**Product brief: a small talking robot that walks on the desk**

**What and for whom**
- A two-legged desktop companion robot with two arms and a face. It listens, answers by voice through an online language service, walks and waves.
- For students and hobbyists of 14 and over, who want a voice assistant with a body that they can program and repair.

**Volume and price**
- 400 robots a year.
- Retail price about €99. Parts and making, with any tooling spread over the first year, may cost €45 a robot.

**Size and mass**
- Standing with its arms down, it fits a space 140 mm wide, 80 mm deep and 120 mm high.
- No more than 250 g.

**What it must do**
- Walk and turn on a level, clean desk.
- Lift each arm out to the side, from hanging to at least 140°.
- Carry 20 g hung from each hand. The hands need not grip.
- Show a colour face at least 25 mm square.
- Hold a conversation with a person 1 m away.

**Power**
- 2 hours of mixed use on its own battery.
- Recharge within 8 hours from an ordinary 5 V USB-C supply, while it stands on its feet.
- One switch that the user can reach stops all motion and speech at once.

**Environment**
- Dry rooms, 10 to 35 °C.
- People will pick it up by whatever sticks out.

**Service**
- Any joint's drive can be replaced with hand tools, without breaking a glued joint.

**Open**
- Number of joints, materials, processes and suppliers are the designer's choice.

**Design reasoning**

**What the brief asks of the joints**

At its 250 g limit, with 20 g in each hand, the robot weighs 0.29 × 9.81 = 2.84 N. In a step, one foot carries all of it. That case sizes the ankles and feet. The second case is a person lifting the robot by a thin part.

**Decisions**

1. **Six joints, no knees.** Each leg gets a hip that turns about an upright axis and an ankle that rolls about a fore-and-aft axis. The ankles bring the weight over one foot, then the hips turn to swing the other forward. Each arm has one joint. Legs with knees would step more naturally, but a knee servo, even laid flat, adds 12.1 mm to a robot that is 109 mm high. That makes 121 mm, over the limit.

2. **One cheap servo everywhere.** I use a 9 g micro servo with 0.18 N·m at stall, and take half, 0.09 N·m, as its lasting rating.
   - Ankle: on a flat sole, the ground's push cannot act beyond the sole's outer edge. 0.09 N·m / 2.84 N = 31.7 mm, so the sole ends 31 mm outside the axis and the ankle needs at most 0.088 N·m. That is only 2% under an estimated rating, so the servo's heat and wear at this load must be measured; if it fails, the ankle needs a stronger one. Rolled onto that edge, the lever is √(31² + 18²) = 36 mm and the torque 0.10 N·m, which is allowed only briefly.
   - Hip: turning a loaded sole with friction of 0.5, all taken at its farthest corner, needs 2.84 × 0.5 × 0.048 = 0.068 N·m.
   - Shoulder: 20 g at 46 mm and a 17 g arm, its centre taken at 30 mm, need 0.009 + 0.005 = 0.014 N·m.

   A smaller shoulder servo would do, but one type keeps buying and spares simple. Metal gears would stand more abuse; the €45 aim rules for plastic ones.

3. **Printed PLA shells.** There are eight printed shapes. At an assumed €3,000 a mould, moulding costs 8 × 3,000 / 400 = €60 a robot in the first year, more than the whole cost aim. Filament printing needs no tooling, and PLA is stiff at 35 °C. It softens from about 55 °C, so the walls near servos, charger and converter must be measured in a 35 °C room; if they come close to that, PETG has to replace it. Each printed piece needs a flat face or supports to stand on and, where possible, layers that run along its thin parts.

4. **Hip servos inside the body, shafts down.** They stand 49 mm apart on posts, each held by both tabs. The horn lies in the leg's top, which turns 0.7 mm under the floor, with a screw from inside the leg. The servo's own bush takes the leg's bending. A second bearing would be stronger, but needs another bracket and more height.

5. **Ankle and shoulder servos travel with the limb.** Leg and arm are both a channel 16 mm wide round a servo. The horn is keyed into the rear support, and a 4 mm peg turns in a 4.6 mm hole in the front one, so these joints have two bearings. With the weight on the toe's edge, the leg's 5.3 mm peg carries 2.84 × 46 / 41 = 3.2 N at its tip and sees 3.2 × 5.3 / 6.28 = 2.7 MPa. A 1 mm gap before each limb takes up the scatter of three printed lengths and of the servo.

   Shoulder servos inside the body, shafts outward, are the alternative. End to end they take 2 × 26.7 of the 65 mm inside width and leave 11.6 mm between them for leads. The arms would also swing fore and aft, not out to the side.

6. **Feet.** Each sole is 40.8 × 65 × 5 mm, with only 9.8 mm inside the ankle, so the two stand 29 mm apart. A trough of 15 mm radius clears the leg's end, which sweeps 12 mm.

7. **Hands that can be set.** The claws are rigid, with a 7.5 mm eye for the load. The eye is closed all round: even a 1.2 mm slit between the jaws would let a thinner loop slip out. A square tenon in an eight-pointed socket sets each in steps of 45°.

8. **The face orders the body's inside.** A 1.54 inch square screen has a lit side of 1.54 × 25.4 / √2 = 27.7 mm. The board stands upright behind it. Lying flat, it would have to go above the hip servos, whose tops are at 28.5 mm. With header and plug it would reach 28.5 + 1.6 + 15.9 = 46 mm, 0.5 mm under the lid's ceiling, and leave no room for the leads to bend. Upright, it brings microphone, power switch, chat button and charge lamp to their openings without leads. The speaker fires down through the floor between the legs; the cell stands at the rear.

9. **Power.**
   - The 3.7 V, 1.2 Ah cell holds 4.44 Wh. At an estimated mean of 2.2 W that is 2.0 h.
   - The charger gives 0.28 A: 1.2 / 0.28 = 4.3 h, about 5 h with the tail.
   - A 5 V boost converter feeds the servos. Six stalled take 6 × 0.7 = 4.2 A, or 21 W. At 3.2 V and 0.06 Ω that is 7.7 A from the cell before losses and, with a tenth lost, 8.7 A, over the converter's 8 A. The controller therefore starts servos in turn and cuts a lasting stall.
   - The slide switch, rated 0.1 A, works transistors that cut the servos' and the logic's supplies. Only the charger stays on.

**How each piece is made**

- Tub: printed floor down. The shoulder cheeks' undersides slope at 40°, so they need no support.
- Lid: printed top down in fine layers.
- Legs and arms: printed on the closed end, so the layers run along the pegs.
- Feet: sole down, without supports.
- Antennae and claws: on their sides, so the layers run along blade and neck.
- Pads and gaskets: adhesive foam, laser-cut.
- Main board: four-layer FR4, reflowed; the through-hole connectors and switches are soldered afterwards.
- Bought: servos and horns, screen, speaker, cell, USB-C panel socket, connectors, switches, and screws (eight of 2 mm, eight of 1.7 mm, one M2 with its threaded block).

**Leads**

Arm leads leave the open end of the arm and enter the body between the cheeks. Ankle leads run behind a rib in the leg, then up through its top and the floor. The servo and speaker leads have slack to lift the board out with their plugs in.

**Order of assembly**

1. Screw in the hip servos; fit horns and empty legs, with the centre screws from below.
2. Put horn and servo in each foot. Push the lead up through leg and floor, slide the foot into the leg and back onto the peg, and drive the tab screw through the hole in the leg's front.
3. Fit horns and servos to the rear cheeks, screw claws to arms, slide the arms over their servos and forward into the front cheeks, and drive their tab screws.
4. Fit speaker, USB socket, cell and screen.
5. Plug in servos and speaker with the board above the rim; slide it down its grooves and screw it from below.
6. Latch the screen's tail; plug in the USB lead and, last, the cell.
7. Glue the antennae into the lid, stick on the screen's pads and snap it on.

To change any servo, the board is lifted and the servo unplugged. A hip servo then comes out after its foot and leg, the others with their own foot or arm.

**Check against the brief**

| Target | Verdict |
|---|---|
| 140 × 80 × 120 mm | Met: at most 122 wide, with the claws turned by 90°, 66.5 deep, 109 high |
| 250 g | 210 g estimated, with sparse infill in the thick pieces; to be weighed |
| Walk and turn | To be tested |
| Arm lift 140° | Met: 160° |
| 20 g in each hand | Met: 0.014 of 0.09 N·m, and the load hangs in a closed eye |
| Face 25 mm square | Met: 27.7 mm |
| Conversation at 1 m | To be tested |
| 2 h of use | 2.0 h worked out, no reserve; to be tested. If the mean draw exceeds 2.2 W, the cell must grow |
| Charge in 8 h, standing | About 5 h worked out; to be tested. The socket is in the rear wall |
| One stop switch | Under the front edge; the cut-off is to be tested on the first board |
| Drives replaceable | Met: spare servos are sold with plugs crimped and horns trimmed |
| 10 to 35 °C | To be tested while charging and while walking |
| Picked up by what sticks out | An antenna sees 2.84 × 17 / 6.5 = 7.4 MPa; lid snaps, shoulders and hips to be tested |
| €45 | Not costed: parts, print hours and assembly must be priced before release; printing without moulds, one plastic-geared servo type and a single board serve it |

**Weak spots still open**

- The hip has no second bearing; a fall from a desk may cost a servo. With the weight on a sole's far corner, its bush takes 2.84 × 0.048 = 0.14 N·m of bending. Whether it bears that, and a lift by the foot, isn't shown; if not, the second bearing must go in.
- There is no balance sensing, and joints go limp without power. If a stop in mid-step topples it, the gait must change.
- Turned against each other, the heels meet at about 30° a side. A straight-hanging hand meets a foot whose outer edge is raised by about 30°, and can meet leg or foot when the hip turns beyond about 40°. The firmware must stop each of these moves 5° short; the model doesn't have these limits yet.
- The 5 V rail must be measured with six servos stalled. The 3.3 V rail follows the cell below about 3.4 V, so the controller moves fewer servos at once as the cell empties.
- The lid's snap arms and the feet's uprights bend across their layers. A snap arm that splits under test must be longer or thinner, as its bend is fixed; an upright that splits needs a thicker root.

design.py (build123d, millimetres) builds the pieces and their assembly, and ends with product, the parts list, where each made piece names the folder of its shop programs. Its other words: bodies: what moves as one, the first standing still; joins: how the copies of a body hold; joints: a tree, each at 0 in the pose drawn; cables: drawn only; order: each copy with the way it comes from, and how far; show: about six seconds of the product at work; yearly: how many are made in a year; spec: the ratings, loads, sizes and flows of such a product; drives: what moves each axis; tools: tool points with their payload; balances: it walks, flies, swims or balances. Part 1 of 2:

FILE: design.py
"""Six-servo talking biped: a box that is head and body, on two legs, with two arms.

Left and right are the robot's own; its left is +x. The body's frame has its origin in the
middle of the tub's underside. A limb's frame has its origin on the pivot, z toward the closed end.
"""

import math

from build123d import *


LEFT, RIGHT = 1, -1
SIDES = {LEFT: "left", RIGHT: "right"}
BELOW = (Align.CENTER, Align.CENTER, Align.MAX)
ABOVE = (Align.CENTER, Align.CENTER, Align.MIN)

LEAN = 9.2
HIP_YAW = {LEFT: -2, RIGHT: -10}
ANKLE_ROLL = {LEFT: -17, RIGHT: -26}
ARM_LIFT = {LEFT: 53, RIGHT: 35}
CLAW_TWIST = {LEFT: 0, RIGHT: -45}  # the wrists are set in steps of 45

# Travel of the axes: hips and ankles to each side of straight, arms up from hanging
HIP_TRAVEL, ANKLE_TRAVEL, ARM_TRAVEL = 90, 90, 160

# Fits of printed pieces, a side: to push together, and round what must never touch
PLAY, CLEAR, LEAD_IN = 0.2, 0.55, 0.3

# Tapping screws: diameter, length, and the head's diameter and height. A tab screw's head passes the limb's driver hole
HORN_SCREW, CLAW_SCREW, TAB_SCREW = (2, 7, 3.8, 1.66), (2, 8, 3.8, 1.66), (1.7, 8, 3.2, 1.41)
PILOT_D, TAB_PILOT_D, PILOT_DEPTH, PASSAGE_D, RECESS_D, SCREW_WEB = 1.6, 1.35, 7.5, 2.4, 4.4, 1.3

# 9 g micro servo: z runs along the shaft from the top of the gear tower, x along the case
SERVO_L, SERVO_W, SERVO_NEAR, SERVO_H = 22.5, 12.1, 5.9, 26.7
SERVO_FAR = SERVO_L - SERVO_NEAR
SERVO_MID = SERVO_L / 2 - SERVO_NEAR
TOWER_D, TOWER_H, IDLER_D, IDLER_X = 11.6, 4, 5.4, 6.3
TAB_SPAN, TAB_PITCH, TAB_T, TAB_SEAT, TAB_HOLE_D, TAB_SLIT = 32, 28, 2.5, 8.3, 2.2, 1.1
TAB_HOLES = (SERVO_MID - TAB_PITCH / 2, SERVO_MID + TAB_PITCH / 2)
SPLINE_D, SPLINE_ROOT_D, SPLINE_TEETH, SPLINE_H, SPLINE_HOLE_L = 4.8, 4.4, 20, 3.2, 5.5
JOURNAL_D, JOURNAL_L, GEAR_D, GEAR_H = 5, 1, 9, 2.5
LEAD_OUT = (-SERVO_NEAR, 0, -22.5)

# Servo horn, one arm, trimmed; its pocket
HORN_HUB_D, HORN_L, HORN_TIP_W, HORN_T, HORN_GAP, HORN_TOP = 7, 12, 4.4, 1.5, 0.3, 4.5
HORN_POCKET = 2
HORN_FACE = HORN_TOP - HORN_POCKET

# Tub
BODY_W, BODY_D, BODY_R, TUB_H, TUB_EDGE_R = 69, 60, 7, 42.5, 2
WALL, FLOOR, ROOM_R = 2, 2, 4
ROOM_X, ROOM_Y = BODY_W / 2 - WALL, BODY_D / 2 - WALL
WINDOW, WINDOW_Z, BEZEL = 30, 22, 1.2
MIC_X, MIC_Z, MIC_D = 18, 27.5, 1.4
HIP_X, HIP_GAP = 24.5, 0.7
HIP_TOWER_Z = HORN_FACE - HIP_GAP
POST_L, POST_WING, POST_WALL, HUB_WAY_D, FLOOR_WAY_R = 5, 1.5, 2, 12.4, 12
PLUG_WAY, PLUG_WAY_Y, PRY_NOTCH = (7, 15), 3, (10, 1)
ARM_WAY, ARM_WAY_Y, ARM_WAY_Z = (10, 6), -2, 34.5
GRILLE_SLOTS, GRILLE_PITCH, GRILLE_SLOT = 6, 4, (13, 2)
RIB = 1.4

# Shoulder cheeks
SHOULDER_X, SHOULDER_Z = 50, 32
CHEEK_TOP, CHEEK_ROOT, CHEEK_SLOPE, CHEEK_R, CHEEK_EDGE_R = 38.7, 7.5, 40, 5.5, 0.8
FRONT_CHEEK_Y, FRONT_CHEEK_T, FRONT_CHEEK_TIP = -19.6, 3.6, 54.4
REAR_CHEEK_Y, REAR_CHEEK_T = 21, 4.5
REAR_CHEEK_TIP = 55.2
PEG_D, PEG_HOLE_D, PEG_SHORT = 4, 4.6, 0.7
PEG_GAP = 1  # before ankles and shoulders: it takes up the scatter of three printed lengths (0.2 each) and of servo and horn (0.3)

# Lid and antennae
LID_H, LID_EDGE_R = 6, 5.8
LIP_T, LIP_H, LID_ROOM_R = 1.2, 2.5, 3
SNAP_YS, SNAP_W, SNAP_L, SNAP_BARB, SNAP_NOSE, SNAP_HOLD_ANGLE = (-13, 20.4), 7, 20, 0.7, 3, 55
SNAP_ROOT_T, SNAP_TIP_T = 2.2, 1.2  # each arm bends aside with 2.5 N; the lid shuts with 10 N and opens with 30 N
ANTENNA_X, ANTENNA_ANGLE, ANTENNA_L, ANTENNA_T, ANTENNA_W = 7.8, 34, 22, 2.7, 6
ANTENNA_FOOT, ANTENNA_EDGE_R, ANTENNA_HEEL_R = 5.8, 1, 0.8
TENON_L, MORTISE_FLOOR = 4, 1.2

# Legs and arms
LIMB_W, LIMB_OPEN, LIMB_END, LIMB_EDGE_R = 16, 9, 30, 1.2
LIMB_WALL, LIMB_PLATE = 1.8, 4.5
LIMB_WINDOW_W, LIMB_WINDOW_Y, LIMB_WINDOW_Z, DRIVER_HOLE_D = 16, 13.5, 18, 3.6
LEG_FRONT, LEG_REAR, TIE_HOLE_D, TIE_HOLE_AT = -18, 15.3, 3, (9, 23)
LEG_WAY_Y, LEG_WAY_Z, LEG_WAY_SLANT = (5, 12), 22.3, 12
LEAD_SLOT, LEAD_RIB_T, LEAD_RIB_END = 1.6, 1.2, -7
ARM_FRONT, ARM_REAR = FRONT_CHEEK_Y + FRONT_CHEEK_T + PEG_GAP, 17
ARM_TOWER_Y = REAR_CHEEK_Y - HORN_FACE

# Claws
CLAW_W, CLAW_T, CLAW_ROOT, CLAW_TIP, CLAW_CORNER = 22, 6.5, 4, 30.5, (6.5, 8)
CLAW_Z, CLAW_EYE_D = 16.2, 7.5
CLAW_CORNER_R, CLAW_EDGE_R, EYE_EDGE_R = 6, 1.5, 0.7
NECK_D, NECK_L, NECK_BLEND, NECK_R = 9.6, 5.5, 5, 5
WRIST_Y = (ARM_FRONT + ARM_REAR) / 2
WRIST_TENON, WRIST_SOCKET_L = 5.6, 3
WRIST_TENON_L = WRIST_SOCKET_L - PLAY  # so that the screw draws the neck's shoulder tight

# Feet, from the ankle axis
ANKLE_H, SOLE_T, FOOT_R, FOOT_EDGE_R = 18, 5, 6, 1.2
FOOT_INNER, FOOT_OUTER, FOOT_TOE, FOOT_HEEL = 9.8, 31, -28.5, 36.5
LUG_W, LUG_TOP, LUG_R, LUG_T, LUG_EDGE_R, GUSSET = 18.6, 9, 7, 5, 0.8, (5, 4)
LUG_Y = LEG_FRONT - PEG_GAP - LUG_T
GUSSET_R, LUG_BLEND = 6, 1.5
NOTCH_W, NOTCH_DEPTH, NOTCH_H, DIMPLE_D, DIMPLE_Z = 7, 2, 5, 2, 6.2
UPRIGHT_Y, UPRIGHT_T, TROUGH_R = 20.5, 9, 15
LEG_TOWER_Y = UPRIGHT_Y - HORN_FACE

# Screen: 1.54 inch panel of 240 x 240 pixels. It slides down two rails onto two ledges, where the lid's pads keep it
SCREEN_W, SCREEN_H, SCREEN_T, SCREEN_TOP = 31.5, 33.7, 2.3, 38.2
SCREEN_PLAY, RAIL_T, RAIL_LAP, RAIL_TOP, CHANNEL_FLARE, LEDGE_W = 0.25, 1.4, 1.3, 36, 0.6, 6
CHANNEL_X, CHANNEL_Y = SCREEN_W / 2 + SCREEN_PLAY, BEZEL - BODY_D / 2
SCREEN_BACK = CHANNEL_Y + SCREEN_PLAY + SCREEN_T
SCREEN_PAD, SCREEN_PAD_T, SCREEN_PAD_GAP, SCREEN_PAD_X = (8, 3), 2, 1.4, 10
SCREEN_PAD_Y = CHANNEL_Y + 2 * PLAY + SCREEN_PAD[1] / 2

# Main board: upright behind the screen, parts to the rear; its x runs to the robot's right, y up
BOARD_W, BOARD_H, BOARD_T, BOARD_R, BOARD_GRIP, BOARD_Y = 63, 37.5, 1.6, 1, 1.3, -22.9
BOARD_BACK = BOARD_Y + BOARD_T
GROOVE_W, GROOVE_BACK = BOARD_T + 2 * PLAY, 0.05  # the foam holds the board at the groove's rear flank
GROOVE_Y = BOARD_BACK + GROOVE_BACK - GROOVE_W / 2
MIC_AT, MIC_PORT_D = (-MIC_X, MIC_Z - FLOOR), 0.5
MIC_GASKET, MIC_GASKET_T, MIC_GASKET_GAP, MIC_GASKET_HOLE_D = (4, 6), 2, 1.4, 1.5
SWITCH_AT = (-24.7, 2.6)
BUTTON_AT, LAMP_AT, LAMP_HOLE_D = (0, 2.2), (4.8, 2.4), 2  # the chat button and the charge lamp lie between the legs

# The sockets of cell, USB lead and screen lie along the upper edge, at the tub's rim
CELL_HEADER_AT, USB_HEADER_AT, SCREEN_SOCKET_AT = (-23.6, 33.3), (-11.2, 34), (0.5, 34.2)

# The servos' headers stand in two rows with room for a grip above and below each; the speaker's stands beside them
HEADER_X, HEADER_PITCH, HEADER_ROWS, SPEAKER_HEADER_AT = -2.5, 8.8, (26, 15.5), (14.6, 13.3)
HEADER_PLAN = (((LEFT, "hip"), (LEFT, "shoulder"), (RIGHT, "hip")), ((LEFT, "ankle"), (RIGHT, "shoulder"), (RIGHT, "ankle")))
HEADERS = {axis: (HEADER_X + k * HEADER_PITCH, y) for y, row in zip(HEADER_ROWS, HEADER_PLAN) for k, axis in enumerate(row, -1)}

# A threaded block on the board, screwed to the floor, takes the push on the button
BLOCK_X, BLOCK_W, BLOCK_L = 9.6, 4, 5
BOARD_SCREW_D, BOARD_SCREW_PITCH, BOARD_SCREW_L, BOARD_SCREW_HEAD_D = 2, 0.4, 6, 4.5
BOARD_SCREW_AT = (-BLOCK_X, BOARD_BACK + BLOCK_W / 2)

# Sockets and plugs: pitch, pin, and the header's and the plug's width, depth and height
PLUG_GRIP = 0.03
SERVO_PINS, SERVO_PIN = (-2.54, 0, 2.54), 0.64  # Molex KK 254
SERVO_HEADER, SERVO_HEADER_WALL, SERVO_PLUG = (7.6, 5.8, 3.2), (5.1, 0.9, 11.7), (8.1, 4.4, 12.7)
CELL_PINS, CELL_HEADER, CELL_NOSE, CELL_PLUG = (-3, 0, 3), (12.6, 4.4, 9.9), (9, 2.6, 6.6), (9.9, 4, 7.4)  # Molex Micro-Fit 3.0
RAMP_W, RAMP_H, RAMP_L, LATCH_W, LATCH_T, LATCH_HOOK = 1.4, 0.8, 2.5, 3.4, 0.8, 1.5  # its thumb latch
SPEAKER_PINS, SPEAKER_HEADER, SPEAKER_NOSE, SPEAKER_PLUG = (-1, 1), (5.9, 4.5, 6), (4.7, 3.3, 4.3), (5.8, 4.5, 2)  # JST PH
USB_PINS, USB_HEADER, USB_NOSE, USB_PLUG = (-3, -1, 1, 3), (9.9, 4.5, 6), (8.7, 3.3, 4.3), (9.8, 4.5, 2)  # JST PH
SCREEN_SOCKET, TAIL_W, TAIL_T = (10.1, 5.6, 2), 6.5, 0.3  # 12 ways at 0.5 mm
SWITCH_BODY, KNOB, KNOB_L, SWITCH_TRAVEL = (8.6, 4.4, 4.3), 2, 4, 2
SWITCH_PINS, SWITCH_LUGS = (-2, 0, 2), (-4.1, 4.1)
BUTTON_BODY, BUTTON_AXIS, BUTTON_PINS, STEM_D, STEM_L, BUTTON_TRAVEL = (4.5, 3.6, 5), 2.75, (-1.5, 1.5), 2.5, 4, 0.25
SOLDER_TAIL, SOLDER_TAIL_L = 0.45, 2.8

# The charging socket snaps into the rear wall, on end, so that the robot stands while it charges
USB_X, USB_Z = -22.5, 31
USB_FLANGE, USB_BODY, USB_BARB, USB_WING_T = (16, 9, 1.5), (13.4, 5.6, 9), 0.7, 0.7
USB_CATCH_ROOM = 0.25  # between the wall and the socket's barbs
USB_MOUTH, USB_TONGUE = (8.34, 2.56, 6.2), (6.69, 0.7, 4.5)  # USB Type-C

# Cell and speaker
CELL, CELL_CAP, CELL_PAD, CELL_PAD_T, CELL_RIB_H = (30, 11, 42), 5, (24, 28), 1, 20
CELL_Y = ROOM_Y - CELL_PAD_T - CELL[1] / 2
SPEAKER, SPEAKER_Y, SPEAKER_RIM, SPEAKER_GASKET_T, SPEAKER_RIB_H = (20, 30, 6.8), -0.9, 2.5, 1, 4


def block(xs, ys, zs, mode=Mode.ADD):
    """A box between two limits on each axis."""
    with Locations(Vector(*(sum(limits) / 2 for limits in (xs, ys, zs)))):
        Box(*(abs(b - a) for a, b in (xs, ys, zs)), mode=mode)


def about(middle, size):
    return middle - size / 2, middle + size / 2


def upright(y):
    """The plane of x and z at y; its normal points to the front."""
    return Plane.XZ.offset(-y)


def shaft_plane(origin, shaft, along):
    """Where a servo or a horn lies: z along its shaft, x along its case or blade."""
    return Plane(origin, x_dir=along, z_dir=shaft)


def hip_plane(side):
    return shaft_plane((side * HIP_X, 0, HIP_TOWER_Z), (0, 0, -1), (0, 1, 0))


def shoulder_horn_plane(side):
    return shaft_plane((side * SHOULDER_X, ARM_TOWER_Y, SHOULDER_Z), (0, 1, 0), (-side, 0, 0))


HIP_HORN = shaft_plane((0, 0, LIMB_END + HORN_FACE), (0, 0, -1), (0, -1, 0))
ANKLE_HORN = shaft_plane((0, LEG_TOWER_Y, 0), (0, 1, 0), (0, 0, -1))
LEG_SERVO = shaft_plane((0, LEG_TOWER_Y, 0), (0, 1, 0), (0, 0, 1))
ARM_SERVO = shaft_plane((0, ARM_TOWER_Y, 0), (0, 1, 0), (0, 0, 1))
BOARD = Plane((0, BOARD_Y, FLOOR), x_dir=(-1, 0, 0), z_dir=(0, 1, 0))
USB = Plane((USB_X, BODY_D / 2, USB_Z), x_dir=(0, 0, 1), z_dir=(0, 1, 0))


def horn_outline(play=0):
    with BuildSketch() as outline:
        Circle(HORN_HUB_D / 2 + play)
        root, tip = HORN_HUB_D * 0.4 + play, HORN_TIP_W / 2 + play
        Polygon((0, -root), (HORN_L + play, -tip), (HORN_L + play, tip), (0, root), align=None)
    return outline.sketch


def spline_outline():
    with BuildSketch() as outline:
        corners = 2 * SPLINE_TEETH
        Polygon(*[Vector((SPLINE_ROOT_D if k % 2 else SPLINE_D) / 2, 0).rotate(Axis.Z, 360 * k / corners) for k in range(corners)], align=None)
    return outline.sketch


def lead_in_hole(plane, d, depth):
    """A hole from the plane's origin against its normal, with a chamfered mouth."""
    with Locations(plane):
        CounterSinkHole(d / 2, d / 2 + LEAD_IN, depth, 90)


def screw_seat(plane, depth):
    """Passage and head recess of a screw that comes down the plane's normal and bears SCREW_WEB above it."""
    with Locations(plane):
        Cylinder(PASSAGE_D / 2, SCREW_WEB, align=ABOVE, mode=Mode.SUBTRACT)
    with Locations(plane.offset(SCREW_WEB)):
        Cylinder(RECESS_D / 2, depth - SCREW_WEB, align=ABOVE, mode=Mode.SUBTRACT)


def horn_seat(plane, thickness):
    """The pocket that keys a horn in a wall of that thickness, and the seat of its centre screw."""
    extrude(plane.offset(HORN_FACE) * horn_outline(PLAY), HORN_POCKET, dir=plane.z_dir, mode=Mode.SUBTRACT)
    with Locations(plane.offset(HORN_FACE)):
        Cone(HORN_HUB_D / 2 + PLAY + LEAD_IN, HORN_HUB_D / 2, LEAD_IN + PLAY, align=ABOVE, mode=Mode.SUBTRACT)
    screw_seat(plane.offset(HORN_TOP), thickness - HORN_POCKET)


# Printed pieces


def cheek(y, thickness, tip):
    """A shoulder cheek on the left wall, from y rearward."""
    slope, root = math.tan(math.radians(CHEEK_SLOPE)), ROOM_X - 1
    with BuildPart() as plate:
        with BuildSketch(upright(y)) as outline:
            Polygon((root, CHEEK_ROOT + (root - BODY_W / 2) * slope), (tip, CHEEK_ROOT + (tip - BODY_W / 2) * slope), (tip, CHEEK_TOP), (root, CHEEK_TOP), align=None)
            fillet(outline.vertices().group_by(Axis.X)[-1], CHEEK_R)
        extrude(amount=-thickness)
        fillet([e for e in plate.edges().group_by(Axis.Y)[0 if y < 0 else -1] if e.center().X > ROOM_X], CHEEK_EDGE_R)
    return plate.part


def make_tub():
    seat = HIP_TOWER_Z + TAB_SEAT
    with BuildPart() as tub:
        with BuildSketch():
            RectangleRounded(BODY_W, BODY_D, BODY_R)
        extrude(amount=TUB_H)
        fillet(tub.edges().group_by(Axis.Z)[0], TUB_EDGE_R)
        for plate in (cheek(FRONT_CHEEK_Y, FRONT_CHEEK_T, FRONT_CHEEK_TIP), cheek(REAR_CHEEK_Y, REAR_CHEEK_T, REAR_CHEEK_TIP)):
            add([plate, plate.mirror(Plane.YZ)])
        with BuildSketch(Plane.XY.offset(FLOOR)):
            RectangleRounded(2 * ROOM_X, 2 * ROOM_Y, ROOM_R)
        extrude(amount=TUB_H, mode=Mode.SUBTRACT)

        # Face: the microphone's duct, the screen's rails, channel and ledges, and the window
        duct_y = BOARD_Y - MIC_GASKET_GAP
        with BuildSketch(Plane.YZ.offset(MIC_X)):
            Polygon((-ROOM_Y - 1, FLOOR), (duct_y, FLOOR), (duct_y, MIC_Z + 4), (-ROOM_Y - 1, MIC_Z + 9), align=None)
        extrude(amount=MIC_GASKET[0] / 2, both=True)
        rail_y, ledge = SCREEN_BACK + SCREEN_PLAY, SCREEN_TOP - SCREEN_H
        for side in SIDES:
            block((side * (SCREEN_W / 2 - RAIL_LAP), side * (CHANNEL_X + RAIL_T)), (-ROOM_Y, rail_y + RAIL_T), (FLOOR, RAIL_TOP))
        with BuildSketch(Plane.YZ):
            Polygon(
                (CHANNEL_Y, ledge), (rail_y, ledge), (rail_y, RAIL_TOP - 1), (rail_y + LEAD_IN, RAIL_TOP), (rail_y + LEAD_IN, TUB_H),
                (CHANNEL_Y - LEAD_IN, TUB_H), (CHANNEL_Y, TUB_H - 1), align=None,
            )
        extrude(amount=CHANNEL_X, both=True, mode=Mode.SUBTRACT)
        with BuildSketch(upright(CHANNEL_Y)):
            with Locations((0, TUB_H)):
                Trapezoid(2 * (CHANNEL_X + CHANNEL_FLARE), 2 * CHANNEL_FLARE, math.degrees(math.atan(2)), rotation=180, align=(Align.CENTER, Align.MIN))
        extrude(amount=BEZEL - WALL, mode=Mode.SUBTRACT)
        for side in SIDES:
            block((side * (CHANNEL_X - LEDGE_W), side * CHANNEL_X), (-ROOM_Y, rail_y), (FLOOR, ledge))
        block(about(0, 2 * (CHANNEL_X - LEDGE_W)), (CHANNEL_Y, -ROOM_Y), (FLOOR, ledge), Mode.SUBTRACT)
        with BuildSketch(Plane.YZ):
            with Locations((CHANNEL_Y, WINDOW_Z - WINDOW / 2)):
                RegularPolygon(LEAD_IN, 4)
        extrude(amount=WINDOW / 2 - 0.5, both=True, mode=Mode.SUBTRACT)
        with BuildSketch(upright(-BODY_D / 2)):
            with Locations((0, WINDOW_Z)):
                RectangleRounded(WINDOW, WINDOW, 0.5)
            with Locations((MIC_X, MIC_Z)):
                Circle(MIC_D / 2)
        extrude(amount=-(BODY_D / 2 + duct_y), mode=Mode.SUBTRACT)

        for side in SIDES:
            # Groove for the board's edge
            edge = BOARD_W / 2
            block((side * (edge - BOARD_GRIP), side * ROOM_X), about(GROOVE_Y, GROOVE_W + 2 * RIB), (FLOOR, FLOOR + BOARD_H - 1))
            with BuildSketch(Plane.YZ.offset(side * (edge + PLAY))):
                with Locations((GROOVE_Y, FLOOR)):
                    Rectangle(GROOVE_W, BOARD_H, align=(Align.CENTER, Align.MIN))
                with Locations((GROOVE_Y, FLOOR + BOARD_H - 1)):
                    Rectangle(GROOVE_W, GROOVE_W, rotation=45)
            extrude(amount=-side * (BOARD_GRIP + PLAY), mode=Mode.SUBTRACT)

            # Two posts that hold the hip servo by its ends and tabs
            x = side * HIP_X
            with BuildSketch(Plane.XY.offset(FLOOR)):
                with Locations((x, SERVO_MID)):
                    RectangleRounded(SERVO_W + 2 * (PLAY + POST_WALL), SERVO_L + 2 * (PLAY + POST_L), 1)
                    Rectangle(SERVO_W + 2 * PLAY, SERVO_L + 2 * PLAY, mode=Mode.SUBTRACT)
                    Rectangle(2 * SERVO_W, SERVO_L - 2 * POST_WING, mode=Mode.SUBTRACT)
            extrude(amount=seat - FLOOR)
            with BuildSketch(Plane.XY.offset(seat - LEAD_IN)):
                with Locations((x, SERVO_MID)):
                    Rectangle(SERVO_W + 2 * PLAY, SERVO_L + 2 * PLAY)
            extrude(amount=LEAD_IN, taper=-45, mode=Mode.SUBTRACT)
            for y in TAB_HOLES:
                lead_in_hole(Plane((x, y, seat)), TAB_PILOT_D, PILOT_DEPTH)

            # The floor is open for the gear tower, for the ankle's lead at any yaw and for its plug
            with BuildSketch():
                with Locations((x, 0)):
                    Circle(FLOOR_WAY_R)
                with Locations((0, -1)):
                    Rectangle(2 * ROOM_X - 1, BODY_D, align=(Align.CENTER, Align.MIN), mode=Mode.INTERSECT)
                with Locations((x - side * (FLOOR_WAY_R + PLAY - PLUG_WAY[0] / 2), PLUG_WAY_Y)):
                    RectangleRounded(*PLUG_WAY, 1)
                with Locations((x, 0)):
                    Circle(HUB_WAY_D / 2)
            extrude(amount=FLOOR, mode=Mode.SUBTRACT)

            # Shoulder: the peg's bearing, the horn's seat and the way for the arm's lead
            for plane in (Plane((side * SHOULDER_X, FRONT_CHEEK_Y, SHOULDER_Z), z_dir=(0, -1, 0)), Plane((side * SHOULDER_X, FRONT_CHEEK_Y + FRONT_CHEEK_T, SHOULDER_Z), z_dir=(0, 1, 0))):
                lead_in_hole(plane, PEG_HOLE_D, FRONT_CHEEK_T)
            horn_seat(shoulder_horn_plane(side), REAR_CHEEK_T)
            with BuildSketch(Plane.YZ.offset(side * ROOM_X)):
                with Locations((ARM_WAY_Y, ARM_WAY_Z)):
                    RectangleRounded(*ARM_WAY, 1.5)
            extrude(amount=side * WALL, mode=Mode.SUBTRACT)

            # Catches for the lid's snaps
            z = TUB_H - SNAP_L
            for y in SNAP_YS:
                block((side * (ROOM_X - 1), side * (ROOM_X + SNAP_BARB + PLAY / 2)), about(y, SNAP_W + 2 * CLEAR), (z - SNAP_NOSE - CLEAR, z), Mode.SUBTRACT)

            # Rib beside the cell
            x = CELL[0] / 2 + PLAY
            block((side * x, side * (x + RIB)), (CELL_Y - CELL[1] / 2, ROOM_Y), (FLOOR, CELL_RIB_H))

        # The speaker's frame
        with BuildSketch(Plane.XY.offset(FLOOR)):
            with Locations((0, SPEAKER_Y)):
                RectangleRounded(SPEAKER[0] + 2 * (PLAY + RIB), SPEAKER[1] + 2 * (PLAY + RIB), 2)
                Rectangle(SPEAKER[0] + 2 * PLAY, SPEAKER[1] + 2 * PLAY, mode=Mode.SUBTRACT)
        extrude(amount=SPEAKER_RIB_H)
        with BuildSketch(Plane.XY.offset(FLOOR + SPEAKER_RIB_H - LEAD_IN)):
            with Locations((0, SPEAKER_Y)):
                Rectangle(SPEAKER[0] + 2 * PLAY, SPEAKER[1] + 2 * PLAY)
        extrude(amount=LEAD_IN, taper=-45, mode=Mode.SUBTRACT)
        for x, width in ((-BUTTON_AT[0], BUTTON_BODY[0]), (-BLOCK_X, BLOCK_W)):
            block(about(x, width + 2 * CLEAR), (BOARD_BACK, SPEAKER_Y - SPEAKER[1] / 2 - PLAY), (FLOOR, FLOOR + SPEAKER_RIB_H), Mode.SUBTRACT)

        # Openings in the floor: grille, the switch's knob, the button's stem and the lamp's light
        with BuildSketch():
            with Locations((0, SPEAKER_Y)), GridLocations(0, GRILLE_PITCH, 1, GRILLE_SLOTS):
                SlotOverall(*GRILLE_SLOT)
            with Locations((-SWITCH_AT[0], BOARD_Y - SWITCH_BODY[2] / 2)):
                Rectangle(KNOB + SWITCH_TRAVEL + 2 * CLEAR, KNOB + 2 * CLEAR)
            with Locations((-LAMP_AT[0], BOARD_BACK + LAMP_HOLE_D / 2)):
                Circle(LAMP_HOLE_D / 2)
        extrude(amount=FLOOR, mode=Mode.SUBTRACT)
        lead_in_hole(Plane((-BUTTON_AT[0], BOARD_BACK + BUTTON_AXIS, FLOOR)), STEM_D + 2 * CLEAR, FLOOR)
        with Locations(Plane(BOARD_SCREW_AT, z_dir=(0, 0, -1))):
            CounterSinkHole(PASSAGE_D / 2, BOARD_SCREW_HEAD_D / 2, FLOOR, 90)

        # Cut-out for the charging socket
        with BuildSketch(USB):
            RectangleRounded(USB_BODY[0] + 2 * PLAY, USB_BODY[1] + 2 * PLAY, 0.5)
        extrude(amount=-WALL, mode=Mode.SUBTRACT)
        with BuildSketch(USB.offset(-LEAD_IN)):
            RectangleRounded(USB_BODY[0] + 2 * PLAY, USB_BODY[1] + 2 * PLAY, 0.5)
        extrude(amount=LEAD_IN, taper=-45, mode=Mode.SUBTRACT)

        # Relief inside the wall, into which the socket's wings spring out
        with BuildSketch(USB.offset(-WALL)):
            RectangleRounded(USB_BODY[0] + 2 * (USB_BARB + CLEAR), USB_BODY[1] + 2 * PLAY, 0.5)
        extrude(amount=USB_CATCH_ROOM, mode=Mode.SUBTRACT)

        # Notch in the rear rim for the fingernail that lifts the lid
        block(about(0, PRY_NOTCH[0]), (ROOM_Y, BODY_D / 2), (TUB_H - PRY_NOTCH[1], TUB_H), Mode.SUBTRACT)
    return tub.part


def make_lid():
    """Its rim lies at z = 0."""
    lip_x, lip_y = ROOM_X - PLAY, ROOM_Y - PLAY
    barb_x, fall = ROOM_X + SNAP_BARB, (PLAY + SNAP_BARB) / math.tan(math.radians(SNAP_HOLD_ANGLE))
    root, ceiling = lip_x - SNAP_ROOT_T, LID_H - WALL
    snap = [
        (root, ceiling), (root, 0), (lip_x - SNAP_TIP_T, -SNAP_L), (lip_x - SNAP_TIP_T, -SNAP_L - SNAP_NOSE), (lip_x - PLAY, -SNAP_L - SNAP_NOSE),
        (barb_x, -SNAP_L - fall - 0.4), (barb_x, -SNAP_L - fall), (lip_x, -SNAP_L), (lip_x, WALL), (root + 0.5, ceiling),
    ]
    with BuildPart(mode=Mode.PRIVATE) as room:
        with BuildSketch(Plane.XY.offset(-LIP_H)):
            RectangleRounded(2 * (lip_x - LIP_T), 2 * (lip_y - LIP_T), ROOM_R - PLAY)
        extrude(amount=LIP_H + LID_H - WALL)
        fillet(room.edges().group_by(Axis.Z)[-1], LID_ROOM_R)
    with BuildPart() as lid:
        with BuildSketch():
            RectangleRounded(BODY_W, BODY_D, BODY_R)
        extrude(amount=LID_H)
        fillet(lid.edges().group_by(Axis.Z)[-1], LID_EDGE_R)
        with BuildSketch():
            RectangleRounded(2 * lip_x, 2 * lip_y, ROOM_R + LIP_T - PLAY)
        extrude(amount=-LIP_H)
        chamfer(lid.edges().group_by(Axis.Z)[0], LEAD_IN)
        add(room.part, mode=Mode.SUBTRACT)
        for side in SIDES:
            # Tapered snap arms, slit free of the lip; their barbs slope both ways, so that a pull opens the lid
            for y in SNAP_YS:
                block((side * (lip_x - 2 * LIP_T), side * lip_x), about(y, SNAP_W + 2), (-LIP_H, 0), Mode.SUBTRACT)
                with BuildSketch(upright(y)):
                    Polygon(*[(side * x, z) for x, z in snap][::side], align=None)
                extrude(amount=SNAP_W / 2, both=True)

            # Post for a pad that keeps the screen down
            pad_x, pad_y = about(side * SCREEN_PAD_X, SCREEN_PAD[0]), about(SCREEN_PAD_Y, SCREEN_PAD[1])
            block(pad_x, pad_y, (SCREEN_TOP + SCREEN_PAD_GAP - TUB_H, ceiling))

            # Boss and mortise for an antenna
            x = side * (ANTENNA_X + ANTENNA_FOOT / 2)
            block(about(x, ANTENNA_FOOT + 2 * WALL), about(0, ANTENNA_W + 2 * WALL), (LID_H - TENON_L - MORTISE_FLOOR, ceiling))
            with BuildSketch(Plane.XY.offset(LID_H)):
                with Locations((x, 0)):
                    RectangleRounded(ANTENNA_FOOT + 2 * PLAY, ANTENNA_W + 2 * PLAY, ANTENNA_EDGE_R + PLAY)
            extrude(amount=-TENON_L, mode=Mode.SUBTRACT)
    return lid.part


def make_antenna():
    """Its blade rises from z = 0, from x = 0 outward; the tenon below is as large as the blade's foot."""
    along = Vector(1, 0).rotate(Axis.Z, ANTENNA_ANGLE)
    across = along.rotate(Axis.Z, -90) * ANTENNA_T
    tip = along * (ANTENNA_L - ANTENNA_T / 2)
    heel = across + along * ((ANTENNA_FOOT - across.X) / along.X)
    with BuildPart() as antenna:
        with BuildSketch(Plane.XZ) as outline:
            with BuildLine():
                Polyline(tip, (0, 0), (0, -TENON_L), (ANTENNA_FOOT, -TENON_L), heel, tip + across)
                TangentArc(tip, tip + across, tangent=along)
            make_face()
            fillet(outline.vertices().sort_by_distance(heel)[0], ANTENNA_HEEL_R)
        extrude(amount=ANTENNA_W / 2, both=True)
        flanks = antenna.faces().sort_by(Axis.Y)
        fillet([e for e in flanks[0].edges() + flanks[-1].edges() if e.center().Z > LEAD_IN - TENON_L], ANTENNA_EDGE_R)
        chamfer(antenna.edges().group_by(Axis.Z)[0], LEAD_IN)
    return antenna.part


def channel(front, rear, tower_y, peg_l):
    """What legs and arms share: a channel round a servo, open at the pivot's end and at the rear."""
    inside = about(0, SERVO_W + 2 * PLAY)
    seat, ceiling = tower_y - TAB_SEAT, LIMB_END - LIMB_PLATE
    with BuildPart() as limb:
        block(about(0, LIMB_W), (front, rear), (-LIMB_OPEN, LIMB_END))
        fillet(limb.edges().filter_by(Axis.Z) + limb.edges().group_by(Axis.Z)[-1], LIMB_EDGE_R)
        block(inside, (front + LIMB_WALL, rear), (-LIMB_OPEN, SERVO_FAR + PLAY), Mode.SUBTRACT)
        block(inside, (front + LIMB_WALL, seat), (0, ceiling), Mode.SUBTRACT)
        chamfer([e for e in limb.edges().group_by(Axis.Z)[0].filter_by(Axis.Y) if abs(e.center().X) < LIMB_W / 2 - 1], LEAD_IN)

        # The side windows are round toward the pivot and end flush with the end plate
        with BuildSketch(Plane.YZ) as window:
            with Locations((front + LIMB_WINDOW_Y, LIMB_WINDOW_Z)):
                Circle(LIMB_WINDOW_W / 2)
                Rectangle(LIMB_WINDOW_W, LIMB_WINDOW_W, align=(Align.CENTER, Align.MIN), mode=Mode.SUBTRACT)
                Rectangle(LIMB_WINDOW_W, ceiling - LIMB_WINDOW_Z, align=(Align.CENTER, Align.MIN))
            fillet(window.vertices().group_by(Axis.Y)[-1], 1)
        extrude(amount=LIMB_W, both=True, mode=Mode.SUBTRACT)

        # The tab screw's pilot, and in line with it the hole for the driver
        lead_in_hole(Plane((0, seat, TAB_HOLES[1]), z_dir=(0, -1, 0)), TAB_PILOT_D, rear - seat)
        with BuildSketch(upright(front)):
            with Locations((0, TAB_HOLES[1])):
                Circle(DRIVER_HOLE_D / 2)
        extrude(amount=-LIMB_WALL, mode=Mode.SUBTRACT)

        with BuildSketch(upright(front)):
            Circle(PEG_D / 2)
        extrude(amount=peg_l)
        chamfer(limb.edges().group_by(Axis.Y)[0], LEAD_IN)
    return limb.part


def make_leg():
    with BuildPart() as leg:
        add(channel(LEG_FRONT, LEG_REAR, LEG_TOWER_Y, PEG_GAP + LUG_T - PEG_SHORT))
        horn_seat(HIP_HORN, LIMB_PLATE)

        # The way for the ankle's lead slants, so that its plug passes in one straight push with the leg on the hip
        wall, (near, far) = SERVO_W / 2 + PLAY, LEG_WAY_Y
        with BuildSketch(Plane.YZ):
            lean = (LIMB_END - LEG_WAY_Z) * math.tan(math.radians(LEG_WAY_SLANT))
            Polygon((near - lean, LEG_WAY_Z), (far, LEG_WAY_Z), (far, LIMB_END), (near, LIMB_END), align=None)
        extrude(amount=wall, both=True, mode=Mode.SUBTRACT)
        for side in SIDES:
            # A rib keeps that lead against the side wall, out of the driver's line
            rib = side * (wall - LEAD_SLOT - LEAD_RIB_T / 2)
            block(about(rib, LEAD_RIB_T), (LEG_FRONT + LIMB_WALL, LEAD_RIB_END), (SERVO_FAR + CLEAR, LIMB_END - LIMB_PLATE))
            with Locations(Plane((side * LIMB_W / 2, *TIE_HOLE_AT), z_dir=(side, 0, 0))):
                Hole(TIE_HOLE_D / 2, (LIMB_W - SERVO_W) / 2)
    return leg.part


def make_arm():
    with BuildPart() as arm:
        add(channel(ARM_FRONT, ARM_REAR, ARM_TOWER_Y, PEG_GAP + FRONT_CHEEK_T - PEG_SHORT))
        # An eight-pointed socket takes the claw's square tenon every 45 degrees; the claw's screw comes from inside
        wrist, socket = Plane((0, WRIST_Y, LIMB_END)), WRIST_TENON + 2 * PLAY
        with BuildSketch(wrist):
            Rectangle(socket, socket)
            Rectangle(socket, socket, rotation=45)
        extrude(amount=-WRIST_SOCKET_L, mode=Mode.SUBTRACT)
        with Locations(wrist):
            Cone(socket / 2, socket / 2 + 3 * LEAD_IN, 3 * LEAD_IN, align=BELOW, mode=Mode.SUBTRACT)
            Hole(PASSAGE_D / 2, LIMB_PLATE)
    return arm.part


def make_claw():
    """Its neck's shoulder lies on z = 0."""
    side, (across, along) = CLAW_W / 2, CLAW_CORNER
    half = [(side - across, CLAW_ROOT), (side, CLAW_ROOT + along), (side, CLAW_TIP - along), (side - across, CLAW_TIP)]
    with BuildPart() as claw:
        with BuildSketch(Plane.YZ) as outline:
            Polygon(*half, *[(-y, z) for y, z in reversed(half)], align=None)
            fillet(outline.vertices(), CLAW_CORNER_R)
        extrude(amount=CLAW_T / 2, both=True)
        faces = claw.faces().sort_by(Axis.X)
        fillet(faces[0].edges() + faces[-1].edges(), CLAW_EDGE_R)

        # The eye, closed all round so that no loop slips out
        with BuildSketch(Plane.YZ):
            with Locations((0, CLAW_Z)):
                Circle(CLAW_EYE_D / 2)
        extrude(amount=CLAW_T, both=True, mode=Mode.SUBTRACT)
        fillet(claw.edges(Select.NEW).filter_by(GeomType.CIRCLE), EYE_EDGE_R)

        with BuildSketch(Plane.XZ) as neck:
            Polygon((0, 0), (NECK_D / 2, 0), (NECK_D / 2, NECK_L), (CLAW_T / 2 - CLAW_EDGE_R, NECK_L + NECK_BLEND), (0, NECK_L + NECK_BLEND), align=None)
            fillet(neck.vertices().sort_by_distance((NECK_D / 2, NECK_L, 0))[0], NECK_R)
        revolve(axis=Axis.Z)

        # The tenon stands on a corner, so that its flats print without support
        with BuildSketch():
            Rectangle(WRIST_TENON, WRIST_TENON, rotation=45)
        extrude(amount=-WRIST_TENON_L)
        chamfer(claw.edges().group_by(Axis.Z)[0], LEAD_IN)
        lead_in_hole(Plane((0, 0, -WRIST_TENON_L), z_dir=(0, 0, -1)), PILOT_D, PILOT_DEPTH)
    return claw.part


def lug(y, thickness):
    """An upright of the left foot from y rearward, with its gusset on the outer side."""
    half, deck = LUG_W / 2, SOLE_T - ANKLE_H
    with BuildPart() as plate:
        with BuildSketch(upright(y)) as outline:
            Polygon((-half, deck - 2), (half + GUSSET[0] * 1.5, deck - GUSSET[1] / 2), (half, deck + GUSSET[1]), (half, LUG_TOP), (-half, LUG_TOP), align=None)
            fillet(outline.vertices().group_by(Axis.Y)[-1], LUG_R)
            fillet(outline.vertices().sort_by_distance((half, deck + GUSSET[1], 0))[0], GUSSET_R)
        extrude(amount=-thickness)
        fillet([e for e in plate.edges().group_by(Axis.Y)[0 if y < 0 else -1] if e.center().Z > deck - 1], LUG_EDGE_R)
    return plate.part


def make_left_foot():
    with BuildPart() as foot:
        with BuildSketch(Plane.XY.offset(-ANKLE_H)):
            with Locations((-FOOT_INNER, FOOT_TOE)):
                RectangleRounded(FOOT_INNER + FOOT_OUTER, FOOT_HEEL - FOOT_TOE, FOOT_R, align=Align.MIN)
        extrude(amount=SOLE_T)
        fillet(foot.edges().group_by(Axis.Z)[-1], FOOT_EDGE_R)
        chamfer(foot.edges().group_by(Axis.Z)[0], LEAD_IN)
        add([lug(LUG_Y, LUG_T), lug(UPRIGHT_Y, UPRIGHT_T)])
        roots = foot.edges().filter_by(Axis.X).filter_by_position(Axis.Z, *about(SOLE_T - ANKLE_H, 0.1))
        fillet([e for e in roots if any(math.isclose(e.center().Y, y) for y in (LUG_Y, UPRIGHT_Y + UPRIGHT_T))], LUG_BLEND)

        # The trough in which the leg's end swings
        with BuildSketch(upright(LUG_Y + LUG_T)):
            Circle(TROUGH_R)
        extrude(amount=LUG_Y + LUG_T - UPRIGHT_Y, mode=Mode.SUBTRACT)

        # Front lug: the peg's bearing, the lead-in notch above it and the small hole
        for plane in (Plane((0, LUG_Y, 0), z_dir=(0, -1, 0)), Plane((0, LUG_Y + LUG_T, 0), z_dir=(0, 1, 0))):
            lead_in_hole(plane, PEG_HOLE_D, LUG_T)
        with BuildSketch(Plane.YZ):
            back = LUG_Y + LUG_T
            Polygon((back, LUG_TOP - NOTCH_H), (back, LUG_TOP), (back - NOTCH_DEPTH, LUG_TOP), align=None)
        extrude(amount=NOTCH_W / 2, both=True, mode=Mode.SUBTRACT)
        with Locations(Plane((0, LUG_Y, DIMPLE_Z), z_dir=(0, -1, 0))):
            Hole(DIMPLE_D / 2, LUG_T)

        horn_seat(ANKLE_HORN, UPRIGHT_T)
    return foot.part


def make_right_foot():
    with BuildPart() as foot:
        add(make_left_foot())
        mirror(about=Plane.YZ, mode=Mode.REPLACE)
    return foot.part


# Pieces of adhesive foam


def make_screen_pad():
    with BuildPart() as pad:
        with BuildSketch():
            RectangleRounded(*SCREEN_PAD, 1)
        extrude(amount=SCREEN_PAD_T)
    return pad.part


def make_cell_pad():
    with BuildPart() as pad:
        with BuildSketch():
            RectangleRounded(*CELL_PAD, 1)
        extrude(amount=CELL_PAD_T)
    return pad.part


def make_microphone_gasket():
    with BuildPart() as gasket:
        with BuildSketch():
            RectangleRounded(*MIC_GASKET, 1)
            Circle(MIC_GASKET_HOLE_D / 2, mode=Mode.SUBTRACT)
        extrude(amount=MIC_GASKET_T)
    return gasket.part


def make_speaker_gasket():
    with BuildPart() as gasket:
        with BuildSketch():
            RectangleRounded(*SPEAKER[:2], 1)
            RectangleRounded(SPEAKER[0] - 2 * SPEAKER_RIM, SPEAKER[1] - 2 * SPEAKER_RIM, 1, mode=Mode.SUBTRACT)
        extrude(amount=SPEAKER_GASKET_T)
    return gasket.part


def make_main_board():
    """The bare board; its origin is the middle of its lower edge"""
    with BuildPart() as board:
        with BuildSketch():
            RectangleRounded(BOARD_W, BOARD_H, BOARD_R, align=(Align.CENTER, Align.MIN))
            with Locations(MIC_AT):
                Circle(MIC_PORT_D / 2, mode=Mode.SUBTRACT)
            for places, pins, d in (
                (HEADERS.values(), SERVO_PINS, 1.19), ([CELL_HEADER_AT], CELL_PINS, 1.02), ([SPEAKER_HEADER_AT], SPEAKER_PINS, 0.75),
                ([USB_HEADER_AT], USB_PINS, 0.75), ([SWITCH_AT], SWITCH_PINS, 0.8), ([SWITCH_AT], SWITCH_LUGS, 1.5), ([BUTTON_AT], BUTTON_PINS, 1),
            ):
                with Locations(*places), Locations(*[(x, 0) for x in pins]):
                    Circle(d / 2, mode=Mode.SUBTRACT)
        extrude(amount=BOARD_T)
    return board.part


# Bought pieces


def solder_tails(pins, size=(SOLDER_TAIL, SOLDER_TAIL)):
    with Locations(*[(x, 0) for x in pins]):
        Box(*size, SOLDER_TAIL_L, align=BELOW)


def make_servo_case():
    with BuildPart() as case:
        with BuildSketch(Plane.XY.offset(-SERVO_H)):
            with Locations((SERVO_MID, 0)):
                RectangleRounded(SERVO_L, SERVO_W, 0.6)
        extrude(amount=SERVO_H - TOWER_H)
        with BuildSketch(Plane.XY.offset(-TAB_SEAT)):
            with Locations((SERVO_MID, 0)):
                RectangleRounded(TAB_SPAN, SERVO_W - 0.2, 0.8)
                with GridLocations(TAB_PITCH, 0, 2, 1):
                    Circle(TAB_HOLE_D / 2, mode=Mode.SUBTRACT)
                with GridLocations(TAB_SPAN, 0, 2, 1):
                    Rectangle(TAB_SPAN - TAB_PITCH, TAB_SLIT, mode=Mode.SUBTRACT)
        extrude(amount=-TAB_T)
        with BuildSketch():
            Circle(TOWER_D / 2)
            with Locations((IDLER_X, 0)):
                Circle(IDLER_D / 2)
        extrude(amount=-TOWER_H)
        Cylinder(JOURNAL_D / 2 + 0.03, JOURNAL_L, align=BELOW, mode=Mode.SUBTRACT)
        with Locations((0, 0, -JOURNAL_L)):
            Cylinder(GEAR_D / 2 + 0.1, GEAR_H + 0.06, align=BELOW, mode=Mode.SUBTRACT)
    return case.part


def make_servo_output():
    with BuildPart() as output:
        extrude(spline_outline(), SPLINE_H)
        Cylinder(JOURNAL_D / 2, JOURNAL_L + 0.03, align=BELOW)
        with Locations((0, 0, -JOURNAL_L - 0.03)):
            Cylinder(GEAR_D / 2, GEAR_H, align=BELOW)
        with Locations((0, 0, SPLINE_H)):
            Hole(PILOT_D / 2, SPLINE_HOLE_L)
    return output.part


def make_horn():
    with BuildPart() as horn:
        extrude(Plane.XY.offset(HORN_TOP - HORN_T) * horn_outline(), HORN_T)
        with Locations((0, 0, HORN_GAP)):
            Cylinder(HORN_HUB_D / 2, HORN_TOP - HORN_GAP, align=ABOVE)
        extrude(spline_outline(), SPLINE_H, mode=Mode.SUBTRACT)
        Hole(TAB_HOLE_D / 2)
        with Locations((8, 0)), GridLocations(2, 0, 3, 1):
            Hole(0.5)
    return horn.part


def make_screw(d, length, head_d, head_h):
    """A pan-head tapping screw with a cross recess."""
    with BuildPart() as screw:
        with BuildSketch(Plane.XZ):
            r, head = d / 2, head_d / 2
            Polygon((0, -length), (0.1 * d, -length), (r, 0.8 * d - length), (r, 0), (head, 0), (head, 0.48 * d), (0.65 * d, head_h), (0, head_h), align=None)
        revolve(axis=Axis.Z)
        with BuildSketch(Plane.XY.offset(head_h)):
            Rectangle(d, d / 4)
            Rectangle(d / 4, d)
        extrude(amount=-r, mode=Mode.SUBTRACT)
    return screw.part


def make_board_screw():
    """ISO 10642 M2, with its head's face at z = 0."""
    with BuildPart() as screw:
        with BuildSketch(Plane.XZ):
            r, head = BOARD_SCREW_D / 2, BOARD_SCREW_HEAD_D / 2
            Polygon((0, -BOARD_SCREW_L), (r, -BOARD_SCREW_L), (r, r - head), (head, 0), (0, 0), align=None)
        revolve(axis=Axis.Z)
        with BuildSketch():
            RegularPolygon(0.65, 6, major_radius=False)
        extrude(amount=-0.9, mode=Mode.SUBTRACT)
    return screw.part


def make_board_block():
    """It stands on z = 0 with its thread upright."""
    with BuildPart() as nut:
        Box(BLOCK_W, BLOCK_W, BLOCK_L, align=ABOVE)
        Hole(BOARD_SCREW_D / 2)
    return nut.part


def make_screen():
    """Its back lies on z = 0, its upper edge at y = 0."""
    with BuildPart() as screen:
        block(about(0, SCREEN_W), (-SCREEN_H, 0), (0, SCREEN_T))
    return screen.part


def make_screen_socket():
    with BuildPart() as socket:
        Box(*SCREEN_SOCKET, align=ABOVE)
        block(about(0, TAIL_W + 0.1), (-SCREEN_SOCKET[1] / 2, 0), about(SCREEN_SOCKET[2] / 2, TAIL_T + 0.1), Mode.SUBTRACT)
    return socket.part


def make_usb_socket():
    """Its flange lies on z = 0, with the mouth above; a sprung wing at each end catches behind the wall."""
    end, depth, mouth = USB_BODY[0] / 2, USB_BODY[2], Plane.XY.offset(USB_FLANGE[2])
    with BuildPart() as socket:
        with BuildSketch():
            RectangleRounded(*USB_FLANGE[:2], 2)
        extrude(amount=USB_FLANGE[2])
        Box(*USB_BODY, align=BELOW)
        for side in SIDES:
            with BuildSketch(Plane.XZ):
                Polygon(*[(side * x, z) for x, z in ((end, -WALL), (end, 1 - depth), (end + USB_BARB, -WALL - 0.5), (end + USB_BARB, -WALL))][::side], align=None)
            extrude(amount=USB_BODY[1] / 4, both=True)
            block((side * (end - USB_WING_T - USB_BARB), side * (end - USB_WING_T)), about(0, USB_BODY[1]), (1 - depth, 0), Mode.SUBTRACT)
            block((side * (end - USB_WING_T), side * end), about(0, USB_BODY[1]), (-0.5, 0), Mode.SUBTRACT)
        with BuildSketch(mouth):
            SlotOverall(*USB_MOUTH[:2])
        extrude(amount=-USB_MOUTH[2], mode=Mode.SUBTRACT)
        with BuildSketch(mouth.offset(-USB_MOUTH[2])):
            Rectangle(*USB_TONGUE[:2])
        extrude(amount=USB_TONGUE[2])
    return socket.part


def make_button_body():
    """It lies on z = 0 with its stem toward -y."""
    with BuildPart() as body:
        Box(*BUTTON_BODY, align=ABOVE)
        with Locations(upright(0)), Locations((0, BUTTON_AXIS)):
            Cylinder(STEM_D / 2 + 0.05, BUTTON_BODY[1], align=ABOVE, mode=Mode.SUBTRACT)
            Cylinder(STEM_D / 2 + 0.55, 0.6 + BUTTON_TRAVEL, align=BELOW, mode=Mode.SUBTRACT)
        solder_tails(BUTTON_PINS)
    return body.part


def make_button_stem():
    with BuildPart() as stem:
        with Locations(upright(0)), Locations((0, BUTTON_AXIS)):
            Cylinder(STEM_D / 2, BUTTON_BODY[1] / 2 + STEM_L, align=ABOVE)
            Cylinder(STEM_D / 2 + 0.5, 0.6, align=BELOW)
        chamfer(stem.edges().group_by(Axis.Y)[0], LEAD_IN)
    return stem.part

def make_switch_body():
    """It lies on z = 0 with its knob toward -y."""
    with BuildPart() as body:
        Box(*SWITCH_BODY, align=ABOVE)
        level = SWITCH_BODY[2] / 2
        block(about(0, 2 * KNOB + SWITCH_TRAVEL), about(0, KNOB + 0.1), about(level, KNOB + 1.1), Mode.SUBTRACT)
        block(about(0, KNOB + SWITCH_TRAVEL + 0.2), (-SWITCH_BODY[1], 0), about(level, KNOB + 0.1), Mode.SUBTRACT)
        solder_tails(SWITCH_PINS)
        solder_tails(SWITCH_LUGS, (0.4, 1.1))
    return body.part


def make_switch_knob():
    with BuildPart() as knob:
        level = SWITCH_BODY[2] / 2
        block(about(0, 2 * KNOB), about(0, KNOB), about(level, KNOB + 1))
        block(about(0, KNOB), (-SWITCH_BODY[1] / 2 - KNOB_L, 0), about(level, KNOB))
    return knob.part


def make_servo_header():
    with BuildPart() as header:
        Box(*SERVO_HEADER, align=ABOVE)
        width, thickness, height = SERVO_HEADER_WALL
        block(about(0, width), (-SERVO_HEADER[1] / 2, thickness - SERVO_HEADER[1] / 2), (0, height))
        with Locations(*[(x, 0) for x in SERVO_PINS]):
            Box(SERVO_PIN, SERVO_PIN, height - 1, align=ABOVE)
        solder_tails(SERVO_PINS, (SERVO_PIN, SERVO_PIN))
    return header.part


def make_servo_plug():
    """Its face lies on z = 0; two ribs straddle the header's wall and key it."""
    with BuildPart() as plug:
        width, depth, height = SERVO_PLUG
        wall = SERVO_HEADER_WALL[1] - SERVO_HEADER[1] / 2
        block(about(0, width), (wall - 0.7, wall + depth), (0, height))
        block(about(0, SERVO_HEADER_WALL[0] + 0.2), (wall - 1, wall), (0, height), Mode.SUBTRACT)
        with Locations(*[(x, 0) for x in SERVO_PINS]):
            Box(SERVO_PIN - PLUG_GRIP, SERVO_PIN - PLUG_GRIP, height - 4, align=ABOVE, mode=Mode.SUBTRACT)
    return plug.part


def keyed_nose(size, grip=0):
    """A plug's nose, with one corner cut off as its key."""
    with BuildSketch() as nose:
        Rectangle(size[0] + grip, size[1] + grip)
        chamfer(nose.vertices().group_by(Axis.Y)[-1].sort_by(Axis.X)[0], 0.8)
    return nose.sketch


def shrouded_header(size, nose, pins):
    with BuildPart() as header:
        Box(*size, align=ABOVE)
        extrude(Plane.XY.offset(size[2] - nose[2]) * keyed_nose(nose), nose[2], mode=Mode.SUBTRACT)
        solder_tails(pins)
    return header.part


def shrouded_plug(size, nose):
    """Its shoulder lies on z = 0."""
    with BuildPart() as plug:
        Box(*size, align=ABOVE)
        extrude(keyed_nose(nose, PLUG_GRIP), -nose[2])
    return plug.part


def make_cell_header():
    """The ramp for the plug's latch stands on its +y face."""
    face, mouth = CELL_HEADER[1] / 2, CELL_HEADER[2]
    with BuildPart() as header:
        add(shrouded_header(CELL_HEADER, CELL_NOSE, CELL_PINS))
        with BuildSketch(Plane.YZ):
            Polygon((face, mouth), (face, mouth - RAMP_L), (face + RAMP_H, mouth - RAMP_L), align=None)
        extrude(amount=RAMP_W / 2, both=True)
    return header.part


def make_cell_plug():
    """Its latch rocks on a web: a thumb on the tail lifts the hook."""
    face, catch = CELL_HEADER[1] / 2, -RAMP_L - 0.1
    under, over = face + RAMP_H + 0.1, face + RAMP_H + 0.1 + LATCH_T
    with BuildPart() as plug:
        add(shrouded_plug(CELL_PLUG, CELL_NOSE))
        with BuildSketch(Plane.YZ):
            Polygon(
                (face + 0.1, catch), (face + 0.1, catch - 0.4), (under, catch - LATCH_HOOK), (over, catch - LATCH_HOOK), (over, CELL_PLUG[2] / 2),
                (over + LATCH_T, CELL_PLUG[2]), (over, CELL_PLUG[2]), (under, CELL_PLUG[2] / 2), (under, catch), align=None,
            )
        extrude(amount=LATCH_W / 2, both=True)
        block(about(0, LATCH_W), (0, under), about(CELL_PLUG[2] / 3, LATCH_T))
    return plug.part


def make_usb_header():
    return shrouded_header(USB_HEADER, USB_NOSE, USB_PINS)


def make_usb_plug():
    return shrouded_plug(USB_PLUG, USB_NOSE)


def make_speaker_header():
    return shrouded_header(SPEAKER_HEADER, SPEAKER_NOSE, SPEAKER_PINS)


def make_speaker_plug():
    return shrouded_plug(SPEAKER_PLUG, SPEAKER_NOSE)


def make_cell():
    """It stands on z = 0; the protection board lies in the thinner cap."""
    with BuildPart() as cell:
        with BuildSketch():
            RectangleRounded(*CELL[:2], 2)
        extrude(amount=CELL[2] - CELL_CAP)
        block(about(0, CELL[0] - 4), about(0, CELL[1] - 4), (0, CELL[2]))
    return cell.part


def make_speaker():
    """It lies on its face at z = 0."""
    with BuildPart() as speaker:
        with BuildSketch():
            RectangleRounded(*SPEAKER[:2], 1)
        extrude(amount=SPEAKER[2])
        with BuildSketch():
            SlotOverall(SPEAKER[1] - 2 * SPEAKER_RIM, SPEAKER[0] - 2 * SPEAKER_RIM, rotation=90)
        extrude(amount=1, mode=Mode.SUBTRACT)
    return speaker.part


# Where the links stand


def leg_frame(body, side):
    return body * Pos(side * HIP_X, 0, -HIP_GAP - LIMB_END) * Rot(0, 0, HIP_YAW[side])


def foot_frame(body, side):
    return leg_frame(body, side) * Rot(0, ANKLE_ROLL[side], 0)


def point(frame, *xyz):
    return list((frame * Pos(*xyz)).position)


def way(frame, *xyz):
    return list((frame * Pos(*xyz)).position - frame.position)


def lowest(foot, side):
    """The height of the lowest point of a sole."""
    corners = [(side * x, y, -ANKLE_H) for x in (FOOT_R - FOOT_INNER, FOOT_OUTER - FOOT_R) for y in (FOOT_TOE + FOOT_R, FOOT_HEEL - FOOT_R)]
    return min(point(foot, *c)[2] for c in corners) - (FOOT_R - LEAD_IN) * math.hypot(*way(foot, 0, 0, 1)[:2])


BODY = Pos(0, 0, -min(lowest(foot_frame(Rot(0, LEAN, 0), side), side) for side in SIDES)) * Rot(0, LEAN, 0)
LID = BODY * Pos(0, 0, TUB_H)
LEG = {side: leg_frame(BODY, side) for side in SIDES}
FOOT = {side: foot_frame(BODY, side) for side in SIDES}
ARM = {side: BODY * Pos(side * SHOULDER_X, 0, SHOULDER_Z) * Rot(0, 180 - side * ARM_LIFT[side], 0) for side in SIDES}
CLAW = {side: ARM[side] * Pos(0, WRIST_Y, LIMB_END) * Rot(0, 0, CLAW_TWIST[side]) for side in SIDES}

# Servos and horns are numbered hips, ankles, shoulders; the left one first
SERVOS = [BODY * hip_plane(s).location for s in SIDES] + [LEG[s] * LEG_SERVO.location for s in SIDES] + [ARM[s] * ARM_SERVO.location for s in SIDES]
HORNS = [LEG[s] * HIP_HORN.location for s in SIDES] + [FOOT[s] * ANKLE_HORN.location for s in SIDES] + [BODY * shoulder_horn_plane(s).location for s in SIDES]
TAB_SCREWS = [servo * Pos(x, 0, -TAB_SEAT - TAB_T) * Rot(180, 0, 0) for k, servo in enumerate(SERVOS) for x in (TAB_HOLES if k < 2 else TAB_HOLES[1:])]
AXES = [(side, joint) for joint in ("hip", "ankle", "shoulder") for side in SIDES]

PCB = BODY * BOARD.location


def on_parts_side(at, height=0):
    return PCB * Pos(*at, BOARD_T + height)


def on_screen_side(at, height=0):
    return PCB * Pos(*at, -height) * Rot(0, 180, 0)


SERVO_HEADERS = [on_parts_side(HEADERS[axis]) for axis in AXES]
CELL_PLUG_AT = on_parts_side(CELL_HEADER_AT, CELL_HEADER[2])
SPEAKER_PLUG_AT = on_parts_side(SPEAKER_HEADER_AT, SPEAKER_HEADER[2])
USB_PLUG_AT = on_parts_side(USB_HEADER_AT, USB_HEADER[2])
SWITCH, BUTTON = on_screen_side(SWITCH_AT), on_parts_side(BUTTON_AT)

if __name__ == "__main__":
    leg, arm, claw, antenna = make_leg(), make_arm(), make_claw(), make_antenna()
    case, output, horn = make_servo_case(), make_servo_output(), make_horn()
    horn_screw, tab_screw, claw_screw = make_screw(*HORN_SCREW), make_screw(*TAB_SCREW), make_screw(*CLAW_SCREW)
    servo_header, servo_plug, screen_pad = make_servo_header(), make_servo_plug(), make_screen_pad()
